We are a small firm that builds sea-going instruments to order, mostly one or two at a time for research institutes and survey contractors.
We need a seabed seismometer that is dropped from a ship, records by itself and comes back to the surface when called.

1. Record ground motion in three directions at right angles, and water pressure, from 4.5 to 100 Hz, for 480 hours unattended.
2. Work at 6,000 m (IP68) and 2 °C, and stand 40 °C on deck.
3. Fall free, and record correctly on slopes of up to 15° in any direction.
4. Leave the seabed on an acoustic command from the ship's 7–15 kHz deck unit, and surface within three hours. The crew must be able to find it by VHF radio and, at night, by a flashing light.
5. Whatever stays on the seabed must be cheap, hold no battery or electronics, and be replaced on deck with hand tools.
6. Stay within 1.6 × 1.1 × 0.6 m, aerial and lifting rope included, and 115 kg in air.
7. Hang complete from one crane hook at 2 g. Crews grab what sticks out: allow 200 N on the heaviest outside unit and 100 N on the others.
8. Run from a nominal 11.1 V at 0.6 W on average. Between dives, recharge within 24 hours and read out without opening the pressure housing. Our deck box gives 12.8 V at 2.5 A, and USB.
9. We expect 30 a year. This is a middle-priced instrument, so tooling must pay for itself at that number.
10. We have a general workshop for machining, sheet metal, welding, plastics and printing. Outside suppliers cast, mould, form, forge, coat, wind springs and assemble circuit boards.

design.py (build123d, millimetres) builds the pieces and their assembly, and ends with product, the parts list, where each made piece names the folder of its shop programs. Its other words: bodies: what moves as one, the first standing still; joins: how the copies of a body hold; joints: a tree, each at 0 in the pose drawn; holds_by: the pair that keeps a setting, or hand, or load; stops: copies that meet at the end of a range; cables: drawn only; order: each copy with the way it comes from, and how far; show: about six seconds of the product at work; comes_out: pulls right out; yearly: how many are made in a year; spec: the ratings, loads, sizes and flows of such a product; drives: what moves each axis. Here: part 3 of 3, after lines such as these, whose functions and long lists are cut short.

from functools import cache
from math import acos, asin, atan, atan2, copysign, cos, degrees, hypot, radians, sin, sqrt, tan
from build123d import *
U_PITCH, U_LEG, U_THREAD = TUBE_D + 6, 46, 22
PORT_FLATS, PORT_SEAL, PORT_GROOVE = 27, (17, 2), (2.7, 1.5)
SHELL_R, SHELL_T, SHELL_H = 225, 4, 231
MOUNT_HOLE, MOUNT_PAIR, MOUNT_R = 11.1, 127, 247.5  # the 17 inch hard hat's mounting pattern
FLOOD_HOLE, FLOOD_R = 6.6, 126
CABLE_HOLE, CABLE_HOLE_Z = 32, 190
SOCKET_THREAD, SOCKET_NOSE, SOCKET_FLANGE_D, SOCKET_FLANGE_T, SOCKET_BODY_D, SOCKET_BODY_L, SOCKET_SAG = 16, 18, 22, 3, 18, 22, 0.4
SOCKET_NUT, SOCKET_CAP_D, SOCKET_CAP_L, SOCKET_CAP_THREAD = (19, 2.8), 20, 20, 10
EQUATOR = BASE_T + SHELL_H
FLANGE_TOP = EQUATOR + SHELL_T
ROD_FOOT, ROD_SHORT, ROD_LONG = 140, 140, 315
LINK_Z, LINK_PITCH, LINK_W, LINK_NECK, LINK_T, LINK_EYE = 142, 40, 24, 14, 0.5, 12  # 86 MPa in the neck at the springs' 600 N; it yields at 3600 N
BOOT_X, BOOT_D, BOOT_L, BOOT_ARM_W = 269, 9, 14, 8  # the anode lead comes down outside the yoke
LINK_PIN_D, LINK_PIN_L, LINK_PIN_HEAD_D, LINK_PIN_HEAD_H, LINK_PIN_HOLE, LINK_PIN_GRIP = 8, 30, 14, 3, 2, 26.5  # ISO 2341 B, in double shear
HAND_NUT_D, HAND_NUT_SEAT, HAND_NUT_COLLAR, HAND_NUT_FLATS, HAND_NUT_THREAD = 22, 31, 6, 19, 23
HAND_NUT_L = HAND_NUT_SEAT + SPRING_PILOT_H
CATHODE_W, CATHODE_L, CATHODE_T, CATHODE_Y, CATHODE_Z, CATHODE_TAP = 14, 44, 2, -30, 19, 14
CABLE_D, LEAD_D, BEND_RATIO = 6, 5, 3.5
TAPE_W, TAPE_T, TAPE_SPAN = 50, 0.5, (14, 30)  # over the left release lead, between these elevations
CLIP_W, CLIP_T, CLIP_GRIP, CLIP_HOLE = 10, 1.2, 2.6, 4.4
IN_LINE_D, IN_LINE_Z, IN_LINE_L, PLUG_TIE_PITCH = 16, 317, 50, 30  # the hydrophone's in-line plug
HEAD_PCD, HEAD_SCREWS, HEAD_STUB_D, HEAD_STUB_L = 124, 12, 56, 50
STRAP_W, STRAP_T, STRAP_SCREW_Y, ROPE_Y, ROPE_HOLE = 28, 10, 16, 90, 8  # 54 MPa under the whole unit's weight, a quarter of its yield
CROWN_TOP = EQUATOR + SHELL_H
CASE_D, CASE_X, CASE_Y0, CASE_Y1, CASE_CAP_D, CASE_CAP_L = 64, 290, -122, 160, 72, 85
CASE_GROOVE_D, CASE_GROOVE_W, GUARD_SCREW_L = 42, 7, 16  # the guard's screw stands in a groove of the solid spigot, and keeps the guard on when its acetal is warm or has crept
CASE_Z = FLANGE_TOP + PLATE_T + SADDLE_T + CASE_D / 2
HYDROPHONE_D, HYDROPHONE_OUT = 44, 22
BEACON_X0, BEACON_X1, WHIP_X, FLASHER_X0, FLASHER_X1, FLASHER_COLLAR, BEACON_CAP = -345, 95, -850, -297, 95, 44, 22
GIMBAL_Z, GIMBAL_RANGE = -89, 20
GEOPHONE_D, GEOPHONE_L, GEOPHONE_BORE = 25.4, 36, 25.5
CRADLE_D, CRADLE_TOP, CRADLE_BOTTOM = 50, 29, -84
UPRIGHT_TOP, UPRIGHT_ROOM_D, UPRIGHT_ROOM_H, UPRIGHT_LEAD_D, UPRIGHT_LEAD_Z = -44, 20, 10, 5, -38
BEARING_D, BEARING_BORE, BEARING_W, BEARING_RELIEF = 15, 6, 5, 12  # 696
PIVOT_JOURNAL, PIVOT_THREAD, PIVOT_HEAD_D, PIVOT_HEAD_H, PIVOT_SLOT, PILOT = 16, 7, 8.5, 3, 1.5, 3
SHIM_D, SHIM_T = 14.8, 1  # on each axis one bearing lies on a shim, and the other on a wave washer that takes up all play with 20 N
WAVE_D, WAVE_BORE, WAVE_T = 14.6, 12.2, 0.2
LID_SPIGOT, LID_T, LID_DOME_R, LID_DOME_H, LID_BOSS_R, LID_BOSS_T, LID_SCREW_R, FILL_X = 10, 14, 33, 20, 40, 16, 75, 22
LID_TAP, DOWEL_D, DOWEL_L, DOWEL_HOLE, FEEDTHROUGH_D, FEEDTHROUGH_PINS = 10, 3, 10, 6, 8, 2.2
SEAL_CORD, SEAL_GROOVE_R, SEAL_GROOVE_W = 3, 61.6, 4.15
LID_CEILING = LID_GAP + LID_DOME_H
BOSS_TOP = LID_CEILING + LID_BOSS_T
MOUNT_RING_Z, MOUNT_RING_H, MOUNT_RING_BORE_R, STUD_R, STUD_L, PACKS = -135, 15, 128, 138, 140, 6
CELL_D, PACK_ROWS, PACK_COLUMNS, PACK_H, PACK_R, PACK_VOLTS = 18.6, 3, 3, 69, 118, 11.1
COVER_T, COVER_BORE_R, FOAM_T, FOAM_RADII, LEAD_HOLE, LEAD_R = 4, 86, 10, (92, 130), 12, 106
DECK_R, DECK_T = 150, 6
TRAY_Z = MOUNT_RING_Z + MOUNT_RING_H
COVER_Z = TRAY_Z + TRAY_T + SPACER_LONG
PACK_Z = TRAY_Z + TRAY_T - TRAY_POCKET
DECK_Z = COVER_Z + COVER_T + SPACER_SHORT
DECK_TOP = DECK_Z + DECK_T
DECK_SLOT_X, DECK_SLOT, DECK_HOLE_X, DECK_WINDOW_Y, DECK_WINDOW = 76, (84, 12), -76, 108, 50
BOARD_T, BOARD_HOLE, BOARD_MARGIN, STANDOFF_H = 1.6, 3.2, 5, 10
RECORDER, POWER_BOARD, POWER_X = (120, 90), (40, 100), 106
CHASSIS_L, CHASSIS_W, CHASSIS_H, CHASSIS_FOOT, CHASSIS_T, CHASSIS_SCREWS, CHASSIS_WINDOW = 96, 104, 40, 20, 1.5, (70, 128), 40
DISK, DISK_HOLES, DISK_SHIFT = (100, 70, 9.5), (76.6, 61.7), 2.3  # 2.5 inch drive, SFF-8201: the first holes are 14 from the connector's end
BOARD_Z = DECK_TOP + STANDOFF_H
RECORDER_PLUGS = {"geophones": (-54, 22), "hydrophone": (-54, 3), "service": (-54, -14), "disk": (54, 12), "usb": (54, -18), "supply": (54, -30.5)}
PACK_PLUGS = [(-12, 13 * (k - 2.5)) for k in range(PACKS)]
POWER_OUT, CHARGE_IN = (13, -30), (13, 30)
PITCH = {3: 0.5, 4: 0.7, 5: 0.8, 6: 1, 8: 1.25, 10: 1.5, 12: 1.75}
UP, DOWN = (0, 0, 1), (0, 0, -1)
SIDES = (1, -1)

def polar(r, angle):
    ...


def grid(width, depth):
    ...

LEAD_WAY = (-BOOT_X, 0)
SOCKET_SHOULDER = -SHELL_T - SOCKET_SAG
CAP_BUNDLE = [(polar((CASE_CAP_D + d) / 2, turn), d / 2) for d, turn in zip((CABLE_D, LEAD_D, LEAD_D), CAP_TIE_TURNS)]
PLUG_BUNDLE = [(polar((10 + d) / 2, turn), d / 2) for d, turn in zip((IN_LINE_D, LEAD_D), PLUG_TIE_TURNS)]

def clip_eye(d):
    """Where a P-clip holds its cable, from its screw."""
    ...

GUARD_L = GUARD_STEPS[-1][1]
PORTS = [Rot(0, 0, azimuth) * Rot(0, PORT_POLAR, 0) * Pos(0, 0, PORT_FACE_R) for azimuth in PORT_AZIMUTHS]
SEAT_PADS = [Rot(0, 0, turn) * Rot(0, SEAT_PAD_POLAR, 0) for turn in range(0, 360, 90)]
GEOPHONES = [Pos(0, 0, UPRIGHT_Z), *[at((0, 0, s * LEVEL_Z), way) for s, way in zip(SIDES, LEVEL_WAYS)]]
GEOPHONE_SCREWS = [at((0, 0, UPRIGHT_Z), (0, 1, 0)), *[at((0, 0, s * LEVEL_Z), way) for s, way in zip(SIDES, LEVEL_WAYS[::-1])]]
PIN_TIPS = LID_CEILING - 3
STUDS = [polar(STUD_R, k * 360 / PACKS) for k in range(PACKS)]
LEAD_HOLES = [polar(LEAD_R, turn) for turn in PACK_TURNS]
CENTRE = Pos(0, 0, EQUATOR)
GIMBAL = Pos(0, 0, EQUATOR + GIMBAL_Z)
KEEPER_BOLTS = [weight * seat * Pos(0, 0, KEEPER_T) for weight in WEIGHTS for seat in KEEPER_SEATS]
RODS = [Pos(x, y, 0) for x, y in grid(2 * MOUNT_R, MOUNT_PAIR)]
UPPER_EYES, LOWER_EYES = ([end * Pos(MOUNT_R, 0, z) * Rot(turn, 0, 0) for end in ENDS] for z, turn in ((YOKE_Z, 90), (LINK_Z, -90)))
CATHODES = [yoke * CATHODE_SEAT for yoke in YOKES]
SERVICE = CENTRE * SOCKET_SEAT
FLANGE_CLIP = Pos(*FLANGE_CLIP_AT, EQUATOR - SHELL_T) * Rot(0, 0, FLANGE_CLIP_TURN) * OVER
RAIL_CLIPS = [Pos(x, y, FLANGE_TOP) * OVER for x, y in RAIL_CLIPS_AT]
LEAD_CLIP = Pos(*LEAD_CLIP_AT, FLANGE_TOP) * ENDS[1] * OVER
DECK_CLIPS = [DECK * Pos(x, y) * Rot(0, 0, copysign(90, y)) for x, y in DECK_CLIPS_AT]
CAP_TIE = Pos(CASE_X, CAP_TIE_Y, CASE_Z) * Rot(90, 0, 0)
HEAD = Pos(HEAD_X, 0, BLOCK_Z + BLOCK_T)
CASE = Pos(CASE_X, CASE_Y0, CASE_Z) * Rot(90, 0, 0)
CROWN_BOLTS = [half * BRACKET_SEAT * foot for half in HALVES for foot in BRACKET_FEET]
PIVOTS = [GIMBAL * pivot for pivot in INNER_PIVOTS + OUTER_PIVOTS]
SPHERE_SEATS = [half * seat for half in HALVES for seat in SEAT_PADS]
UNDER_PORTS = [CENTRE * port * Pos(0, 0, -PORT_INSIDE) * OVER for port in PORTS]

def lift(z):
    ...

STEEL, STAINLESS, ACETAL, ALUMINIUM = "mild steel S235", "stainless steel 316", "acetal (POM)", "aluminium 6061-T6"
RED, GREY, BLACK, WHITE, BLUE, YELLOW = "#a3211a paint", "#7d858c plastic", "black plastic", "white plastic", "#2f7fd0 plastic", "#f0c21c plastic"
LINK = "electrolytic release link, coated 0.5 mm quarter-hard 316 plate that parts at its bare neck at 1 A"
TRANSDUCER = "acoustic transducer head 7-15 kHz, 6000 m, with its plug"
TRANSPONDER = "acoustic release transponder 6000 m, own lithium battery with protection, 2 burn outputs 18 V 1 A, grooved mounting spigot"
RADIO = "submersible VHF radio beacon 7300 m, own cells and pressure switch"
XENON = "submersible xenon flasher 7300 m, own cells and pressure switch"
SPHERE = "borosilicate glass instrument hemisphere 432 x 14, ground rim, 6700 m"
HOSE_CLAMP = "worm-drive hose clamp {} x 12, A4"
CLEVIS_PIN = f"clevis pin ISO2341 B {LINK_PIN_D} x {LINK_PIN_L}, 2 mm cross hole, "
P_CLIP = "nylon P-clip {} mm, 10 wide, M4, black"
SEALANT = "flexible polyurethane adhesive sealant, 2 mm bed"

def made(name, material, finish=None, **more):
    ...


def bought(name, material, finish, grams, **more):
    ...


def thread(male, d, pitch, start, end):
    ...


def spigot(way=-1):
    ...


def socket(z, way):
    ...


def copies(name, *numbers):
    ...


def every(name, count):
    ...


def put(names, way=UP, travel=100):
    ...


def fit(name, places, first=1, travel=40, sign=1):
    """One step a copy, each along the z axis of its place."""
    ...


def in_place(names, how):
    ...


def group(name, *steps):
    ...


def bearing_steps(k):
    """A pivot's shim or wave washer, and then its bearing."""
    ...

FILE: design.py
def cable(d, finish, points, bodies=(), start=None, end=None):
    """Runs smoothly through its points; those that have no body named are on the float."""
    points = [Vector(point) for point in points]
    ways = [(b - a).normalized() for a, b in zip(points, points[1:])]
    ways = [Vector(start or ways[0]), *(a + b for a, b in zip(ways, ways[1:])), Vector(end or ways[-1])]
    bodies = [*bodies, *["float"] * len(points)]
    return {"d": d, "finish": finish, "through": [[body, list(point), list(way.normalized())] for body, point, way in zip(bodies, points, ways)]}


def dressed(d, corners):
    """An outside cable, laid in straight runs with a bend of BEND_RATIO diameters' radius at each corner."""
    edges = FilletPolyline(*corners, radius=BEND_RATIO * d).wire().order_edges()
    marks = [(edge, t) for edge in edges if edge.length > 1 for t in ((0, 0.5) if edge.length > 2 * d and edge.geom_type == GeomType.CIRCLE else (0,))] + [(edges[-1], 1)]
    return {"d": d, "finish": "black rubber", "through": [["float", list(edge @ t), list(edge % t)] for edge, t in marks]}


def pair(line, plus=1):
    """A two-core lead: plus and minus side by side, plus toward +y or -y."""
    return [{**line, "finish": finish, "through": [[body, [x, y + s * plus * 1.25, z], way] for body, (x, y, z), way in line["through"]]} for s, finish in zip(SIDES, ("red plastic", BLACK))]


def on(place, *points):
    return [(place * Pos(*point)).position for point in points]


def on_dome(azimuth, elevation, off=4):
    r, z = polar(SHELL_R + off, elevation)
    return (*polar(r, azimuth), EQUATOR + z)

def geophone_lead(start, azimuth, pin):
    """Up the cradle beside an inner pivot to a tie on its top, then in a free spiral to the feedthrough: 85 long, where 40 would be taut."""
    fast = [*start, (*polar(CRADLE_D / 2 + 1, azimuth), CRADLE_TOP - 1), (*polar(CRADLE_D / 2 - 2, azimuth), CRADLE_TOP + 2), (*polar(18, azimuth + 10), CRADLE_TOP + 1)]
    spiral = [(*polar(r, azimuth + turn), LID_CEILING - drop) for r, turn, drop in ((22, 50, 8), (21, 110, 5), (15, 175, 4), (8, 225, 5))]
    return cable(1.2, "red plastic", on(GIMBAL, *fast, *spiral, (*polar(FEEDTHROUGH_PINS, pin), PIN_TIPS)), ["cradle"] * len(fast))


def level_lead(place, azimuth, pin):
    pins = place.position + place.z_axis.direction * (GEOPHONE_L / 2 + 3)
    mouth = degrees(atan2(pins.Y, pins.X))
    return geophone_lead([pins, (*polar(CRADLE_D / 2 + 1.5, (mouth + azimuth) / 2), pins.Z + 5)], azimuth, pin)


def pack_lead(hole, plug):
    x, y = POWER_X + plug[0], plug[1]
    middle = [(*hole, COVER_Z + COVER_T), ((hole[0] + DECK_SLOT_X) / 2, (hole[1] + y) / 2, DECK_Z - 12)]
    points = [(*hole, PACK_Z + PACK_H), *middle, (DECK_SLOT_X, y, DECK_Z + 2), (DECK_SLOT_X, y, PLUG_Z + 4), ((DECK_SLOT_X + x) / 2, y, PLUG_Z + 13), (x, y, PLUG_Z)]
    line = cable(1.8, BLACK, on(CENTRE, *points), start=UP, end=DOWN)
    line["through"][3][2] = line["through"][4][2] = list(UP)
    return pair(line)


def in_clip(clip, d, *along):
    x, z = clip_eye(d)
    return on(clip, *[(x, y, z) for y in along])


def port_cord(port, d, start, turns, clip):
    """A self-retracting coiled cord from a bulkhead connector to its clip on the deck; its coil runs along x, toward the clip."""
    way, r = copysign(1, clip.position.X), BEND_RATIO * d
    coil = [Vector(start) + (way * 1.3 * d * k / 8, -way * r * (1 - cos(radians(45 * k))), -r * sin(radians(45 * k))) for k in range(8 * turns + 1)]
    mouth, end = in_clip(clip, d, -CLIP_W / 2, CLIP_W)
    knee = [mouth + (-way * r * cos(radians(turn)), 0, r * (1 - sin(radians(turn)))) for turn in (0, 45)]
    line = cable(d, GREY, [*on(CENTRE, (port * lift(-35)).position, *coil), *knee, mouth, end], start=-port.z_axis.direction)
    for k, heading in ((1, (0.1 * way, 0, -1)), (-5, (0.1 * way, 0, -1)), (-4, DOWN), (-3, (way, 0, -1)), (-2, (way, 0, 0))):
        line["through"][k][2] = list(Vector(heading).normalized())
    return line


def tails(cord, slack, plug):
    """Cores from the end of a cord to their socket on a board."""
    _, end, way = cord["through"][-1]
    return pair(cable(2, GREY, [end, *on(CENTRE, *slack, (plug[0] + copysign(6, plug[0]), plug[1], 45), (*plug, PLUG_Z))], start=way, end=DOWN))


def in_crown(*points):
    """Points (radius, azimuth, height over the crown's side holes)."""
    return [(*polar(r, turn), CROWN_WAY + z) for r, turn, z in points]


def u_turn(socket, lane):
    """From a socket on the transponder's cap round to a lane along it, where the cap's tie holds the cable."""
    y = socket.Y + BEND_RATIO * CABLE_D + 1
    return [socket, (socket.X, y, socket.Z), (lane.X, y, lane.Z)]


def up_rod(lane, *heights):
    return on(RODS[0], *[(*lane, z) for z in heights])


PLUG_Z = BOARD_Z + BOARD_T + 7
SERVICE_CORD = port_cord(PORTS[1], CABLE_D, (-48, -62, 100), 8, DECK_CLIPS[0])
HYDROPHONE_CORD = port_cord(PORTS[0], LEAD_D, (64, 40, 88), 10, DECK_CLIPS[1])
CASE_SOCKETS = on(CASE * lift(CASE_Y0 - CASE_Y1 - CASE_CAP_L - 18), *[polar(17, turn) for turn in (90, 210, 330)])
HEAD_LANE, LEFT_LANE, RIGHT_LANE = on(CAP_TIE, *[centre for centre, _ in CAP_BUNDLE])
PLUG_LANE, ROD_LANE = (centre for centre, _ in PLUG_BUNDLE)
HYDROPHONE_PLUG = up_rod(PLUG_LANE, IN_LINE_Z - IN_LINE_L / 2, IN_LINE_Z + IN_LINE_L / 2)
BOOTS = [on(eye, (BOOT_X - MOUNT_R, BOOT_L / 2))[0] for eye in UPPER_EYES]
CROWN_WAY = EQUATOR + CABLE_HOLE_Z
SERVICE_LOOP = in_crown((114, 275, 17), (114, 305, 17), (144, 303, -18), *[(144, turn, -18) for turn in (275, 250, 225)], (138, 195, -1))
ROPE_KNOT = [(148, 104, 26), (150, 108, 4)]

ANCHOR_FASTENERS = {  # zinc-plated steel, since they stay on the seabed
    "U-bolt washer": "ISO7089 M6", "U-bolt nut": "ISO7040 M6", "Keeper washer": "ISO7089 M8", "Keeper bolt": "ISO4017 M8x20",
}
FASTENERS = {
    "Flange washer": "ISO7089 M10", "Flange bolt": "ISO4017 M10x25", "Flange nut": "ISO7040 M10",
    "Head rod": f"ROD M10x{ROD_LONG}", "Tie rod": f"ROD M10x{ROD_SHORT}", "Rod washer": "ISO7089 M10", "Rod nut": "ISO7040 M10", "Jam nut": "ISO4032 M10", "Yoke lock nut": "ISO7040 M10",
    "Cathode screw": "ISO4762 M5x12", "Clip washer": "ISO7089 M4", "Clip screw": "ISO4762 M4x10", "Clip bolt": "ISO4762 M4x20", "Clip nut": "ISO10511 M4",
    "Block washer": "ISO7089 M10", "Block nut": "ISO7040 M10", "Transducer screw": "ISO4762 M5x20",
    "Crown bolt": "ISO4017 M6x20", "Crown washer": "ISO7089 M6", "Crown nut": "ISO7040 M6", "Strap bolt": "ISO4017 M6x35", "Strap nut": "ISO7040 M6",
    "Strap screw": "ISO4762 M5x8", "Bracket screw": "ISO4017 M6x14", "Guard screw": f"ISO4026 M6x{GUARD_SCREW_L}",
    "Port washer": "ISO7089 M12", "Port nut": "ISO4035 M12", "Lid screw": "ISO4762 M4x25", "Fill screw": "ISO4762 M6x16",
    "Hanger dowel": f"ISO2338 {DOWEL_D}x{DOWEL_L}", "Hanger screw": "ISO4762 M4x16", "Geophone screw": "ISO4026 M4x10",
    "Stud": f"ROD M5x{STUD_L}", "Deck washer": "ISO7089 M5", "Deck nut": "ISO7040 M5", "Board screw": "ISO4762 M3x6",
    "Chassis washer": "ISO7089 M3", "Chassis screw": "ISO4762 M3x8", "Disk washer": "ISO7089 M3", "Disk screw": "ISO4762 M3x5",
}
PORT_THREAD = [thread(True, 12, 1.75, (0, 0, 0), (0, 0, -35))]

ANCHOR_STEPS = [  # welded in a jig, which holds the weights by their flats and threads
    put(every("Base bar", 2)), put(every("Weight", 2)), put("Cross tube-1", (1, 0, 0)), put("Cross tube-2", (-1, 0, 0)),
    group("far bar", put("Long bar-1"), put(copies("Drum", 1, 3))), group("near bar", put("Long bar-2"), put(copies("Drum", 2, 4))),
    put(every("U-bolt", 4), DOWN, 70), put("@far bar"), put("@near bar"),
    put(every("U-bolt washer", 8), UP, 30), put(every("U-bolt nut", 8), UP, 30), put("Guard pad-1", UP, 30),
    # Each keeper's lugs are welded on from outside, with a gauge pin and a spacer between them, before it is plated
    *[group(f"keeper {k}", put(f"Keeper-{k}"), put(copies("Keeper lug", 2 * k - 1, 2 * k), UP, 30)) for k in (1, 2)],
    put("@keeper 1"), put("@keeper 2"), *fit("Keeper washer", KEEPER_BOLTS), *fit("Keeper bolt", KEEPER_BOLTS),
]
GIMBAL_STEPS = [  # pivot screws and set screws go in with thread locker; the oil is weighed into the open case, and the fill screw closes the vent last
    group("pendulum", put("Cradle-1"), put("Vertical geophone-1", DOWN, 50), *fit("Horizontal geophone", GEOPHONES[1:], travel=60), *fit("Geophone screw", GEOPHONE_SCREWS)),
    group("ring", put("Gimbal ring-1"), *bearing_steps(0), *bearing_steps(1), put("@pendulum", DOWN, 50), *fit("Pivot screw", PIVOTS[:2])),
    *[group(f"hanger {k - 1}", put(f"Hanger-{k - 1}"), put(f"Hanger dowel-{k - 1}", UP, 20), *bearing_steps(k)) for k in (2, 3)],
    group("gimbal", put("Gimbal lid-1"), put("Lid O-ring-1", DOWN, 20), put("Feedthrough-1", UP, 30), put("@hanger 1", DOWN, 30), put("@hanger 2", DOWN, 30),
          put(every("Hanger screw", 4), DOWN, 50), put("@ring", DOWN, 50), *fit("Pivot screw", PIVOTS[2:], 3)),
    group("sensor", put("Gimbal case-1"), in_place(["Damping oil-1"], "poured"), put("@gimbal", UP, 140), put(every("Lid screw", 6), UP, 40), put("Fill seal-1", UP, 30), put("Fill screw-1", UP, 30)),
]
SPHERE_STEPS = [
    group("drive", put("Chassis-1"), put("Hard disk-1", UP, 20), put(every("Disk washer", 4), DOWN, 50), put(every("Disk screw", 4), DOWN, 50)),
    group("recorder", put("Deck-1"), put(every("Standoff", 8), UP, 20), put(["Recorder board-1", "Power board-1"], UP, 20), put(every("Board screw", 8), UP, 20),
          put("@drive", UP, 60), put(every("Chassis washer", 4), UP, 60), put(every("Chassis screw", 4), UP, 60), put(["Desiccant-1", "Vacuum gauge-1"], UP, 60), in_place(["Cable tie-1"], "tied"),
          put(["Cable clip-4", "Lead clip-2"], UP, 60), put(copies("Clip washer", 4, 5), UP, 60), put(copies("Clip screw", 4, 5), UP, 60)),
    group("cover", put("Battery cover-1"), put("Battery pad-1", DOWN, 20)),
    group("dome", put("Upper hemisphere-1"), *fit("Port O-ring", PORTS), *fit("Bulkhead connector", PORTS[:2], travel=50), *fit("Relief valve", PORTS[2:], travel=50),
          *fit("Glass washer", UNDER_PORTS), *fit("Port washer", UNDER_PORTS), *fit("Disc spring", UNDER_PORTS), *fit("Port nut", UNDER_PORTS)),
    # A setting plate on the ground rim holds the ring level by its studs while its bed cures; the tray then pilots the case
    group("sphere", put("Lower hemisphere-1"), put(every("Bed spacer", 6), UP, 220), in_place(["Ring bed-1"], "poured"), put("Mounting ring-1", UP, 150), put(every("Stud", 6), UP, 150), put("Battery tray-1", UP, 150),
          in_place(["Case bed-1"], "poured"), put("@sensor", UP, 220), put(every("Battery pack", 6), UP, 150), put(every("Long spacer", 6), UP, 150), put("@cover"),
          put(every("Short spacer", 6)), put("@recorder"), put(every("Deck washer", 6), UP, 70), put(every("Deck nut", 6), UP, 70),
          # The dome stands beside the lower half while its two cords are clipped and plugged in; they draw themselves in as it is set on
          put("@dome"), in_place(["Sealant strip-1"], "wound"), in_place(["Sphere tape-1"], "wound"), put("Shock pad-1", UP, 30), put("Shock pad-2", DOWN, 30), *fit("Seat pad", SPHERE_SEATS)),
]
SHELL_STEPS = [
    group("upper shell", put("Shell half-1"), put("Crown strap-1", UP, 20), put(every("Strap bolt", 2), UP, 30), put(every("Crown plate", 2), DOWN, 30), put(every("Strap nut", 2), DOWN, 30),
          put("Flasher bracket-1", (0, 1, 0), 150), *fit("Crown bolt", CROWN_BOLTS[:2], 1, 25),
          *fit("Crown washer", CROWN_BOLTS[:2], 1, 18, -1), *fit("Crown nut", CROWN_BOLTS[:2], 1, 18, -1),
          *fit("Service socket", [SERVICE], 1, 24, -1), *fit("Socket nut", [SERVICE]), *fit("Service cap", [SERVICE])),
    group("rail", put("Case plate-1"), put(["Cable clip-2", "Cable clip-3", "Lead clip-1"], DOWN, 20), put(copies("Clip washer", 1, 2, 3), DOWN, 20), put(copies("Clip screw", 1, 2, 3), DOWN, 20)),
    group("flasher", put(["Flasher-1", "Flasher collar-1", "Flasher lens-1"]), in_place(copies("Tape wrap", 1, 2), "wound")),
    group("beacon", put(["Beacon-1", "Beacon whip-1", "Beacon cap-1", "Beacon switch-1"]), in_place(copies("Tape wrap", 3, 4, 5), "wound")),
    group("guard", put("Hydrophone guard-1"), put("Hydrophone-1", (0, -1, 0), 150), put("Guard screw-2", DOWN, 30)),
    group("transponder", put(["Transponder-1", "Transponder cap-1"]), put("@guard", (0, -1, 0), 40), put("Guard screw-1", DOWN, 30)),
    group("head", put("Head block-1"), put(["Transducer-1", "Transducer plug-1"], UP, 120), put(every("Transducer screw", HEAD_SCREWS), UP, 80)),
    *[group(f"yoke {k}", put(f"Yoke-{k}"), *fit("Cathode", [seat], k), *fit("Cathode screw", [seat], k)) for k, seat in enumerate(CATHODES, 1)],
    group("float", put("Shell half-2"), put("Beacon bracket-1", (0, -1, 0), 150), *fit("Crown bolt", CROWN_BOLTS[2:], 3, 25),
          *fit("Crown washer", CROWN_BOLTS[2:], 3, 18, -1), *fit("Crown nut", CROWN_BOLTS[2:], 3, 18, -1),
          # The sphere is turned until its hydrophone connector faces the crown's right hole, which puts a pad behind each heel; both leads are plugged on before the upper shell is lowered
          put("@sphere", UP, 250), put("@upper shell", UP, 250),
          put(copies("Flange washer", 1, 2, 3, 4), UP, 40), put(every("Flange bolt", 4), UP, 40), put(copies("Flange washer", 5, 6, 7, 8), DOWN, 40), put(every("Flange nut", 4), DOWN, 40),
          put("Clip washer-7", UP, 30), put("Clip bolt-1", UP, 30), put("Cable clip-1", DOWN, 15), put("Clip washer-6", DOWN, 15), put("Clip nut-1", DOWN, 15),
          put("@rail", UP, 250), put("Tie plate-1", UP, 250), put(every("Head rod", 2) + every("Tie rod", 2), UP, 350),
          put(copies("Rod washer", 1, 2, 3, 4), UP, 250), put(copies("Rod nut", 1, 2) + copies("Jam nut", 1, 2), UP, 250),
          put(every("Heel plate", 2), DOWN, 250), put(copies("Rod nut", 3, 4, 5, 6), DOWN, 250), put(copies("Jam nut", 3, 4), UP, 60),
          put("Cable bush-1", UP, 30), put(every("Saddle", 2), UP, 40), put("@transponder", UP, 250), in_place(every("Case clamp", 2), "threaded"), put(every("Case clamp worm", 2), UP, 20),
          put(copies("Block nut", 1, 2)), put(copies("Block washer", 1, 2)), put("@head", UP, 160), put(copies("Block washer", 3, 4), UP, 50), put(copies("Block nut", 3, 4), UP, 50),
          put("Head bracket-1", UP, 60), put(every("Strap screw", 2) + ["Bracket screw-1"], UP, 60),
          put("@flasher", (0, 1, 0), 150), put("@beacon", (0, -1, 0), 150), in_place(every("Tube clamp", 4), "threaded"),
          put(copies("Tube clamp worm", 1, 2), (0, 1, 0), 20), put(copies("Tube clamp worm", 3, 4), (0, -1, 0), 20),
          put(every("Yoke lock nut", 4), DOWN, 200), put("@yoke 1", DOWN, 200), put("@yoke 2", DOWN, 200), put(every("Tie spring", 4), DOWN, 150), put(every("Hand nut", 4), DOWN, 150),
          in_place(["Cap tie-1", *every("Plug tie", 2)], "tied"), put("Lead tape-1", (-1, 0, 0), 15)),
]
LINK_STEPS = [  # the lock nuts run the yokes down until the links fit, and are then run back, so that only the springs pull
    *[group(f"link {k}", put([f"Corroding link top-{k}", f"Corroding link foot-{k}"]), *fit("Insulating bush", [upper], k, 20, -1), *fit("Insulating bush", [lower], k + 2, 20, -1))
      for k, (upper, lower) in enumerate(zip(UPPER_EYES, LOWER_EYES), 1)],
    *[put(f"@link {k}", (s, 0, 0), 60) for k, s in enumerate(SIDES, 1)],
    *[{"put": [f"{end} link pin-{k}"], "path": [[0, s * (LINK_PIN_L + 1), 0], [s * 60, 0, 0]]} for end in ("Upper", "Lower") for k, s in enumerate(SIDES, 1)],
    *[put(copies("Link clip", k, k + 2), (s, 0, 0), 60) for k, s in enumerate(SIDES, 1)],
]


def names_in(steps):
    return [name for step in steps for name in (names_in(step["steps"]) if "group" in step else step["put"]) if name[0] != "@"]


CRADLE_BODY = names_in(GIMBAL_STEPS[:1]) + copies("Pivot screw", 1, 2) + copies("Bearing inner", 1, 2)
RING_BODY = ["Gimbal ring-1", "Bearing shim-1", "Wave washer-1", *copies("Bearing outer", 1, 2), *copies("Pivot screw", 3, 4), *copies("Bearing inner", 3, 4)]
LEFT_BEHIND = [*every("Corroding link foot", 2), *copies("Insulating bush", 3, 4), *every("Lower link pin", 2), *copies("Link clip", 3, 4)]
FLOAT_BODY = [name for name in names_in(GIMBAL_STEPS + SPHERE_STEPS + SHELL_STEPS + LINK_STEPS) if name not in CRADLE_BODY + RING_BODY + LEFT_BEHIND]
GIMBAL_CENTRE = list(GIMBAL.position)

product = {
    "name": "Pop-up ocean bottom seismometer",
    "yearly": 30,
    "pieces": {
        **made("Base bar", STEEL, RED), **made("Weight", STEEL, RED), **made("Cross tube", STEEL, RED), **made("Long bar", STEEL, RED), **made("Drum", STEEL, RED),
        **made("Guard pad", "rubber EPDM", "#e0e4e6 rubber"), **made("Keeper", STEEL, "zinc steel"), **made("Keeper lug", STEEL, "zinc steel"),
        **made("Shell half", "HDPE", YELLOW), **made("Tie plate", STAINLESS), **made("Case plate", STAINLESS), **made("Heel plate", STAINLESS),
        **made("Yoke", ACETAL, BLACK), **made("Tie spring", STAINLESS),
        **made("Hand nut", STAINLESS, threads=[thread(False, 10, 1.5, (0, 0, HAND_NUT_L - HAND_NUT_THREAD), (0, 0, HAND_NUT_L))]), **made("Insulating bush", ACETAL, WHITE), **made("Cathode", STAINLESS),
        **made("Head block", "PVC", BLUE), **made("Head bracket", STAINLESS), **made("Crown strap", STAINLESS), **made("Crown plate", STAINLESS),
        **made("Saddle", "PVC", BLUE), **made("Hydrophone guard", ACETAL, WHITE), **made("Beacon bracket", STAINLESS), **made("Flasher bracket", STAINLESS),
        **made("Gimbal case", "PVC", GREY), **made("Gimbal lid", "PVC", GREY), **made("Hanger", ALUMINIUM), **made("Gimbal ring", ALUMINIUM), **made("Cradle", "brass C360"),
        **made("Pivot screw", "stainless steel 303", threads=[thread(True, 4, 0.7, (0, 0, -PIVOT_JOURNAL - 1.5), (0, 0, -PIVOT_JOURNAL - PIVOT_THREAD))]),
        **made("Mounting ring", "PVC", GREY, threads=[thread(False, 5, 0.8, (x, y, MOUNT_RING_Z), (x, y, TRAY_Z)) for x, y in STUDS]),
        **made("Battery tray", "PVC", GREY), **made("Battery pad", "foam", "black foam"), **made("Battery cover", "PVC", GREY), **made("Deck", "PVC", GREY),
        **made("Long spacer", ALUMINIUM), **made("Short spacer", ALUMINIUM), **made("Chassis", "aluminium 5052-H32"),
        **made("Recorder board", "FR4", "green plastic"), **made("Power board", "FR4", "green plastic"),
        **{name: {"bought": size, "material": STAINLESS, "finish": STAINLESS} for name, size in FASTENERS.items()},
        **{name: {"bought": size, "material": STEEL, "finish": "zinc steel"} for name, size in ANCHOR_FASTENERS.items()},
        "Fill seal": {"bought": "NYLON M6"},
        "Upper link pin": bought(CLEVIS_PIN + "A4", STAINLESS, STAINLESS, 15), "Lower link pin": bought(CLEVIS_PIN + "zinc-plated", STEEL, "zinc steel", 15),
        "Link clip": bought("R-clip 1.6 mm, for 6 to 8 mm pin, DIN11024, stainless A4", STAINLESS, STAINLESS, 1.3, flexible=True),
        "Bearing outer": {"bought": "BEARING 696"}, "Bearing inner": {"bought": "BEARING 696"},
        "Bearing shim": bought(f"shim ring {BEARING_RELIEF} x {SHIM_D} x {SHIM_T}, steel", STEEL, "steel", 0.5),
        "Wave washer": bought(f"wave spring washer for bearing 696, {WAVE_D} x {WAVE_BORE} x {WAVE_T}, 20 N", "spring steel", "bright steel", 0.1, flexible=True),
        "Damping oil": bought("silicone oil 300000 cSt, 1.08 L", "silicone", "clear", 1050),
        "Lid O-ring": {"bought": f"ORING 123x{SEAL_CORD}", "material": "rubber NBR"}, "Port O-ring": {"bought": "ORING {}x{}".format(*PORT_SEAL), "material": "rubber NBR"},
        "U-bolt": bought("U-bolt M6 for 22 mm tube, zinc plated", STEEL, "zinc steel", 30, threads=[thread(True, 6, 1, (s * U_PITCH / 2, 0, U_LEG - U_THREAD), (s * U_PITCH / 2, 0, U_LEG)) for s in SIDES]),
        "Corroding link top": bought(LINK, STAINLESS, "#c2407a plastic", 10), "Corroding link foot": bought(LINK, STAINLESS, "#c2407a plastic", 8),
        "Transducer": bought(TRANSDUCER, STAINLESS, "chrome", 2400), "Transducer plug": bought(TRANSDUCER, "rubber CR", "black rubber", 50),
        "Transponder": bought(TRANSPONDER, "titanium grade 2", "#1c2026 paint", 2200, threads=[socket(CASE_Y0 - CASE_Y1, 1)]), "Transponder cap": bought(TRANSPONDER, "titanium grade 2", "#5a2c50 paint", 800, threads=[spigot(1)]),
        "Hydrophone": bought("deep-water hydrophone with three-wire preamplifier 5 V 2 mA, 6000 m", "PVC", "#4a78b0 plastic", 280),
        "Case clamp": bought(HOSE_CLAMP.format("60-80"), STAINLESS, STAINLESS, 17, flexible=True), "Case clamp worm": bought(HOSE_CLAMP.format("60-80"), STAINLESS, STAINLESS, 13),
        "Tube clamp": bought(HOSE_CLAMP.format("40-60"), STAINLESS, STAINLESS, 12, flexible=True), "Tube clamp worm": bought(HOSE_CLAMP.format("40-60"), STAINLESS, STAINLESS, 13),
        "Cable bush": bought("slit rubber grommet for an 11 mm hole, bore 6.5, grip 13", "rubber CR", "black rubber", 1),
        "Cable clip": bought(P_CLIP.format(CABLE_D), "PA6", BLACK, 0.65, flexible=True), "Lead clip": bought(P_CLIP.format(LEAD_D), "PA6", BLACK, 0.6, flexible=True),
        "Cap tie": bought("cable tie 4.8 x 300, nylon, 220 N, black", "PA6", BLACK, 2, flexible=True), "Plug tie": bought("cable tie 4.8 x 200, nylon, 220 N, black", "PA6", BLACK, 1, flexible=True),
        "Lead tape": bought("waterproof self-adhesive tape for polyethylene, 50 wide", "PVC", "#b9c2cc plastic", 2, flexible=True),
        "Service socket": bought("underwater panel socket M16 x 1.5, 12 pins 3 A, 700 bar, moulded on its lead", "titanium grade 2", BLACK, 35, threads=[thread(True, SOCKET_THREAD, 1.5, (0, 0, SOCKET_SHOULDER), (0, 0, SOCKET_NOSE))]),
        "Socket nut": bought("thin panel nut M16x1.5, hexagon 19, 2.8 thick, A4", STAINLESS, STAINLESS, 3, threads=[thread(False, SOCKET_THREAD, 1.5, (0, 0, 0), (0, 0, SOCKET_NUT[1]))]),
        "Service cap": bought("pressure-proof blanking cap M16 x 1.5, 700 bar", ACETAL, BLACK, 6, threads=[thread(False, SOCKET_THREAD, 1.5, (0, 0, 0), (0, 0, SOCKET_CAP_THREAD))]),
        "Tape wrap": bought("self-adhesive rubber tape, wound 1 mm thick", "rubber EPDM", "#d42a45 rubber", 8),
        "Beacon": bought(RADIO, ALUMINIUM, "#f0cf3a paint", 1350, threads=[socket(0, 1), socket(BEACON_X1 - BEACON_X0, -1)]), "Beacon whip": bought(RADIO, "PVC", BLACK, 150, threads=[spigot()]),
        "Beacon cap": bought(RADIO, ALUMINIUM, "#16181c paint", 65, threads=[spigot(), socket(BEACON_CAP, -1)]), "Beacon switch": bought(RADIO, ALUMINIUM, ALUMINIUM, 35, threads=[spigot()]),
        "Flasher": bought(XENON, ALUMINIUM, "#701a3c paint", 1520, threads=[socket(0, 1)]), "Flasher lens": bought(XENON, "glass", "clear", 40, threads=[spigot()]),
        "Flasher collar": bought(XENON, ALUMINIUM, "white paint", 140, threads=[spigot(), socket(FLASHER_COLLAR, -1)]),
        "Upper hemisphere": bought(SPHERE + ", three ports", "glass", "clear", 8850), "Lower hemisphere": bought(SPHERE, "glass", "clear", 8850),
        "Sealant strip": bought("butyl sealant strip 20 x 1.5", "rubber", "black rubber", 50), "Sphere tape": bought("corrosion protection tape 50 mm, three turns", "PVC", BLACK, 120, flexible=True),
        "Shock pad": bought("synthetic fibre shock pad 100 x 100", "felt", "grey felt", 15), "Seat pad": bought("neoprene pad 80 x 80 x 6, 60 Shore A", "rubber CR", "black rubber", 50),
        "Bulkhead connector": bought("underwater bulkhead connector M12, 12 pins 3 A, 700 bar, with its plug and lead", "titanium grade 2", BLACK, 70, threads=PORT_THREAD),
        "Relief valve": bought("titanium pressure relief valve M12, opens at 0.3 bar, 6000 m, with sealing screw for the vacuum", "titanium grade 2", "titanium grade 2", 40, threads=PORT_THREAD),
        "Glass washer": bought("domed plastic washer with centring sleeve for a 17 inch sphere's penetrator", ACETAL, WHITE, 3),
        "Disc spring": bought("disc spring 23 x 12.2 x 1.25", "stainless spring steel 301", STAINLESS, 3),
        "Case bed": bought(SEALANT, "rubber", "black rubber", 40), "Ring bed": bought(SEALANT, "rubber", "black rubber", 35), "Bed spacer": bought("self-adhesive rubber pad 8 x 2", "rubber", "black rubber", 0.1),
        "Feedthrough": bought("oil-tight feedthrough connector M8, 6 pins, with face seal and keyed plug", "brass C360", "nickel", 22, threads=[thread(True, FEEDTHROUGH_D, PITCH[FEEDTHROUGH_D], (0, 0, 0), (0, 0, -LID_BOSS_T))]),
        "Vertical geophone": bought("geophone 4.5 Hz vertical, 375 ohm, 28.8 V s/m", STEEL, "zinc steel", 81), "Horizontal geophone": bought("geophone 4.5 Hz horizontal, 375 ohm, 28.8 V s/m", STEEL, "zinc steel", 81),
        "Battery pack": bought("lithium-ion pack 3S3P 18650, 11.1 V 7.8 Ah, with protection, balancing and its own thermistor cut-off", "PVC", "#2a62c8 plastic", 435),
        "Standoff": bought("hexagon standoff M3 x 10, male-female, brass", "brass C360", "brass C360", 2, threads=[thread(True, 3, 0.5, (0, 0, 0), (0, 0, -DECK_T)), thread(False, 3, 0.5, (0, 0, STANDOFF_H), (0, 0, STANDOFF_H - 6))]),
        "Hard disk": bought("2.5 inch ATA hard disk 20 GB, automotive grade, -20 to 85 deg C, to 5000 m, 5 V 2.5 W", ALUMINIUM, ALUMINIUM, 99, threads=[thread(False, 3, 0.5, (x, y, 0), (x, y, 4.5)) for x, y in grid(*DISK_HOLES)]),
        "Desiccant": bought("silica gel bag 30 g", "fabric", "white fabric", 30), "Cable tie": bought("cable tie 3.6 x 140, nylon", "PA6", WHITE, 1, flexible=True),
        "Vacuum gauge": bought("aneroid vacuum gauge 40 mm, 0-1 bar absolute", "ABS", WHITE, 25),
    },
    "bodies": {"anchor": names_in(ANCHOR_STEPS) + LEFT_BEHIND, "float": FLOAT_BODY, "gimbal ring": RING_BODY, "cradle": CRADLE_BODY},
    "joins": [
        # MIG fillet and flare welds
        *[[weight, bar, "weld"] for weight in every("Weight", 2) for bar in every("Base bar", 2)],
        *[[f"Weight-{k}", f"Cross tube-{k}", "weld"] for k in (1, 2)],
        *[[f"Drum-{k}", f"Long bar-{2 - k % 2}", "weld"] for k in (1, 2, 3, 4)],
        *[[f"Keeper lug-{k}", f"Keeper-{(k + 1) // 2}", "weld"] for k in (1, 2, 3, 4)],
        *[[f"Insulating bush-{k + first}", f"Corroding link {half}-{k}", "press"] for first, half in ((0, "top"), (2, "foot")) for k in (1, 2)],
        ["Cap tie-1", "Transponder cap-1", "tie"], *[[tie, "Head rod-1", "tie"] for tie in every("Plug tie", 2)], ["Lead tape-1", "Shell half-1", "glue"],
        # The rubber pad grips the U-bolt's threads, and the saddles are bedded in sealant
        ["Guard pad-1", "U-bolt-4", "press"], *[[saddle, "Case plate-1", "glue"] for saddle in every("Saddle", 2)],
        *[[f"Case clamp-{k}", held, "clamp"] for k in (1, 2) for held in ("Transponder-1", "Case plate-1")],
        *[[f"Tube clamp-{k}", held, "clamp"] for k, wrap, bracket in ((1, 1, "Flasher"), (2, 2, "Flasher"), (3, 5, "Beacon"), (4, 4, "Beacon")) for held in (f"Tape wrap-{wrap}", f"{bracket} bracket-1")],
        *[[f"Tape wrap-{k}", "Flasher-1" if k < 3 else "Beacon-1", "glue"] for k in range(1, 6)],
        *[[band, half, "glue"] for band in ("Sealant strip-1", "Sphere tape-1") for half in ("Upper hemisphere-1", "Lower hemisphere-1")],
        ["Shock pad-1", "Upper hemisphere-1", "glue"], ["Shock pad-2", "Lower hemisphere-1", "glue"],
        *[[pad, "Upper hemisphere-1" if k < len(SEAT_PADS) else "Lower hemisphere-1", "glue"] for k, pad in enumerate(every("Seat pad", len(SPHERE_SEATS)))],
        *[[spacer, "Lower hemisphere-1", "glue"] for spacer in every("Bed spacer", 6)],
        ["Case bed-1", "Lower hemisphere-1", "glue"], ["Case bed-1", "Gimbal case-1", "glue"], ["Ring bed-1", "Lower hemisphere-1", "glue"], ["Ring bed-1", "Mounting ring-1", "glue"],
        ["Battery pad-1", "Battery cover-1", "glue"], ["Vacuum gauge-1", "Deck-1", "glue"], ["Cable tie-1", "Desiccant-1", "tie"], ["Cable tie-1", "Deck-1", "tie"],
    ],
    "joints": [
        # The links hold the float down until the transponder dissolves their necks, in about 8 minutes at 1 A; 60 N of buoyancy then lift it.
        {"name": "release", "type": "slide", "on": "anchor", "moves": "float", "at": [0, 0, EQUATOR], "axis": list(UP), "range": [0, 600], "comes_out": True, "holds_by": ["Corroding link top-1", "Corroding link foot-1"]},
        # The cradle's weight levels both gimbal axes, with a time constant of 4 s in the oil
        {"name": "outer gimbal", "type": "hinge", "on": "float", "moves": "gimbal ring", "at": GIMBAL_CENTRE, "axis": [1, 0, 0], "range": [-GIMBAL_RANGE, GIMBAL_RANGE], "holds_by": "load"},
        {"name": "inner gimbal", "type": "hinge", "on": "gimbal ring", "moves": "cradle", "at": GIMBAL_CENTRE, "axis": [0, 1, 0], "range": [-GIMBAL_RANGE, GIMBAL_RANGE], "holds_by": "load"},
    ],
    "drives": [],  # gravity levels the gimbal and buoyancy lifts the float
    "stops": [
        {"joint": "release", "at": 0, "between": ["Shell half-2", "Base bar-1"]},
        *[{"joint": "outer gimbal", "at": s * GIMBAL_RANGE, "between": ["Gimbal ring-1", "Gimbal lid-1"]} for s in SIDES],
        *[{"joint": "inner gimbal", "at": s * GIMBAL_RANGE, "between": ["Cradle-1", "Gimbal ring-1"]} for s in SIDES],
    ],
    # Supply rails
    #   11.1 V, 520 Wh: six packs -> pack leads -> power board J1-J6 (a diode each, 2 A fuse) -> J7 -> supply lead -> recorder J1 -> main switch Q1; 0.7 A at most
    #     The deck unit turns Q1 on by the service lead's WAKE core; the controller then holds it on, until it is told to let go
    #   Charging, 12.8 V 2.5 A for 19 h: service socket -> service lead -> bulkhead connector 2 -> power board J8 (3 A fuse, a diode to each pack)
    #     Pack leads end in JST XH (3 A), the supply lead in Molex Micro-Fit 3.0 (5 A) at both ends and the charging cores in JST VH (10 A), so none fits another's socket
    #   5 V, 2 A, for the disk (1 A to spin up) and the USB bridge alone: soft switch Q3 -> recorder U1 -> J5, ribbon
    #   5 V, 2 mA, for the hydrophone alone: its own 1 kohm 1 W feed resistor -> linear regulator U2 -> J3; a short in the sea draws 13 mA, and no other rail feels it
    #   3.3 V, 5 mA, for the converter alone: linear regulator U3
    #   3.3 V, 30 mA: linear regulator U4 -> controller, buffer memory, compensated oscillator, barometer, line driver; 3 V cell BT1 -> calendar clock
    #   18 V, 1 A: the transponder's own battery -> two release cables -> link (anode), sea water, cathode
    #   Mean draw 0.6 W, with the disk running 2% of the time: 290 Wh in 20 days, of 415 that the packs give at 2 deg C
    #   Beacon and flasher run on their own cells through their pressure switches
    # Signals
    #   Geophones Z, X, Y -> twisted pairs -> feedthrough -> sensor lead -> recorder J2; hydrophone -> bulkhead connector 1 -> J3
    #   Bulkhead connector 2 -> J4 (wake, clock setting, the sphere's inside pressure) and J6 (USB: 3.5 GB in 5 minutes)
    #   Transducer -> head cable -> transponder. There is no motor, brake or stop button.
    "cables": [
        geophone_lead([(0, -5, UPRIGHT_TOP + 3), (0, -12, UPRIGHT_LEAD_Z), (0, -24, UPRIGHT_LEAD_Z), *[(*polar(CRADLE_D / 2 + off, turn), z) for off, turn, z in ((2, 266, -35), (1, 255, -14), (1, 255, 8))]], 255, 180),
        level_lead(GEOPHONES[1], 62, 0), level_lead(GEOPHONES[2], 108, 60),
        cable(4, GREY, on(CENTRE, (-7, 0, GIMBAL_Z + BOSS_TOP + 10), (-56, 0, DECK_Z - 14), (DECK_HOLE_X, 0, DECK_Z), (DECK_HOLE_X, 2, PLUG_Z + 2), (-66, 11, PLUG_Z + 17), (*RECORDER_PLUGS["geophones"], PLUG_Z)), start=(-1, 0, 0), end=DOWN),
        *[core for hole, plug in zip(LEAD_HOLES[::-1], PACK_PLUGS) for core in pack_lead(hole, plug)],
        *pair(cable(1.8, BLACK, on(CENTRE, (POWER_X + POWER_OUT[0], POWER_OUT[1], PLUG_Z), (100, -30, PLUG_Z + 22), (72, -30, PLUG_Z + 22), (*RECORDER_PLUGS["supply"], PLUG_Z)), start=UP, end=DOWN), plus=-1),
        cable(1, GREY, on(CENTRE, (*RECORDER_PLUGS["disk"], PLUG_Z - 2), (60, 5, DECK_TOP + CHASSIS_H - 4), (DISK_SHIFT + DISK[0] / 2, 0, DECK_TOP + CHASSIS_H + 4)), start=UP, end=(-1, 0, 0)),
        # The dome's two coiled cords hold 1.2 m each and work out to 700, so that the dome can be set down beside the lower half; their clips keep the pull off the plugs
        SERVICE_CORD, HYDROPHONE_CORD,
        *tails(HYDROPHONE_CORD, [(-84, 72, 14), (-74, 32, 50)], RECORDER_PLUGS["hydrophone"]),
        *tails(SERVICE_CORD, [(82, -82, 18), (60, -60, 52), (-30, -24, 62)], RECORDER_PLUGS["service"]),
        *tails(SERVICE_CORD, [(84, -72, 14), (72, -40, 50)], RECORDER_PLUGS["usb"]),
        *tails(SERVICE_CORD, [(100, -76, 10), (128, -10, 48)], (POWER_X + CHARGE_IN[0], CHARGE_IN[1])),

        # Hydrophone: clipped under the flange and under the rail, outside the release, and up to an in-line plug that is tied to the far head rod
        dressed(CABLE_D, [*on(CASE, (0, 0, GUARD_L + HYDROPHONE_OUT + 10)), (CASE_X, -336, CASE_Z), (248, -336, 270), (200, -225, 228), *in_clip(FLANGE_CLIP, CABLE_D, -28, 62), (290, -84, 234),
                          *in_clip(RAIL_CLIPS[0], CABLE_D, 12), *in_clip(RAIL_CLIPS[1], CABLE_D, -12), (288, 129, 236), (238, 129, 254), *up_rod(PLUG_LANE, 266), HYDROPHONE_PLUG[0]]),
        cable(IN_LINE_D, "black rubber", HYDROPHONE_PLUG),
        dressed(CABLE_D, [HYDROPHONE_PLUG[1], *up_rod(PLUG_LANE, 355), *on(CENTRE * PORTS[0], (54, 0, 23), (10, 0, 23))]),
        dressed(CABLE_D, [*u_turn(CASE_SOCKETS[0], HEAD_LANE + (0, 0, 21)), HEAD_LANE + (0, 55, 21), HEAD_LANE + (0, 20, 0), HEAD_LANE - (0, 15, 0), *on(HEAD, (0, 90, -HEAD_STUB_L - 16), (0, 18, -HEAD_STUB_L - 16))]),
        # The right link's lead hangs free from its clip under the rail, and follows the yoke up at release
        dressed(LEAD_D, [*u_turn(CASE_SOCKETS[1], RIGHT_LANE), RIGHT_LANE - (0, 10, 0), *in_clip(LEAD_CLIP, LEAD_D, 32, -12), (298, 80, 226), BOOTS[0] + (0, 0, 35), BOOTS[0]]),
        # The left link's lead goes up the far head rod, crosses inside the crown and is taped down the dome
        dressed(LEAD_D, [*u_turn(CASE_SOCKETS[2], LEFT_LANE), LEFT_LANE - (0, 30, 0), (224, 120, 281), *up_rod(ROD_LANE, 281, 366),
                         *in_crown((168, -1, 5), (127, 9, 14), *[(FLOOD_R, turn, 4) for turn in (40, 65, 90, 115)], (134, 140, -12), (136, 160, -12), (134, 178, -2), (160, 180, -7)),
                         on_dome(180, 40, 4), *[on_dome(180, elevation, LEAD_D / 2 + 0.1) for elevation in (TAPE_SPAN[1] + 1, 25, 19, TAPE_SPAN[0] - 3)], (*LEAD_WAY, 274), BOOTS[1]]),
        *[cable(2, "black rubber", [*on(eye, (BOOT_X - MOUNT_R, 3, BOOT_D / 2)), *on(seat, (4.5, 0, CATHODE_T + 1.2))], start=eye.z_axis.direction, end=eye.z_axis.direction) for eye, seat in zip(UPPER_EYES, CATHODES)],
        # Service lead: from its bulkhead connector to the socket in the crown's wall, with a loop that lets the upper shell be lifted off
        dressed(CABLE_D, [*on(CENTRE * PORTS[1], (0, 10, 23), (0, 35, 23)), *SERVICE_LOOP, *on(SERVICE, *[(0, y, SOCKET_SHOULDER - SOCKET_BODY_L + 7) for y in (35, SOCKET_BODY_D / 2)])]),
        # The lifting rope is a knotted bight, with a stopper knot under each end of the crown strap; the tag line is tied in the tie plate's eye
        cable(6, "white fabric", on(lift(CROWN_TOP), (0, ROPE_Y, 0), (0, ROPE_Y, 13), (-30, 80, 21), (-85, 50, 6), (-100, 10, 12), (-55, -20, 22), (20, -28, 34), (74, 18, 40), (121, 70, 36), ROPE_KNOT[0], (196, 114, 27),
                                    (226, 128, 0), (204, 66, -44), (168, 38, -16), (138, 24, 6), (88, 3, 20), (55, -45, 16), (22, -82, 22), (0, -ROPE_Y, 13), (0, -ROPE_Y, 0)), start=UP, end=DOWN),
        cable(12, "white fabric", on(lift(CROWN_TOP), *ROPE_KNOT)),
        *[cable(12, "white fabric", on(lift(CROWN_TOP), (0, s * ROPE_Y, -10), (0, s * ROPE_Y, 0))) for s in SIDES],
        cable(4, "white fabric", on(lift(FLANGE_TOP), (-286, 0, -3), (-287, -4, 12), (-308, -24, 15), (-342, -24, 9), (-356, 10, 8), (-325, 55, 8), (-298, 28, -7), (-286, 0, -4)), start=UP),
    ],
    "order": [*ANCHOR_STEPS, *GIMBAL_STEPS, *SPHERE_STEPS, *SHELL_STEPS, put("@float", UP, 200), *LINK_STEPS],
    "show": [
        {"move": {"outer gimbal": 18, "inner gimbal": -14}, "seconds": 1},
        {"move": {"outer gimbal": -10, "inner gimbal": 16}, "seconds": 1},
        {"move": {"outer gimbal": 0, "inner gimbal": 0}, "seconds": 1},
        {"move": {"release": 500}, "seconds": 3},
    ],
    "spec": {
        "size": [None, 1000, None],
        "grams": 97000, "volts": PACK_VOLTS, "watts": 0.6, "run_hours": 480, "ip": 68,
        "loads": [  # the whole unit on its rope at 2 g, a link with its springs all but solid, and a hand on the outside units
            *[{"on": "Crown strap-1", "newtons": 1000, "way": list(UP), "at": [0, s * ROPE_Y, CROWN_TOP]} for s in SIDES],
            {"on": "Lower link pin-1", "newtons": 1000, "way": list(UP), "at": [MOUNT_R, 0, LINK_Z]},
            {"on": "Transponder cap-1", "newtons": 200, "way": list(DOWN)}, {"on": "Beacon-1", "newtons": 100, "way": list(DOWN)}, {"on": "Flasher-1", "newtons": 100, "way": list(DOWN)},
        ],
    },
}
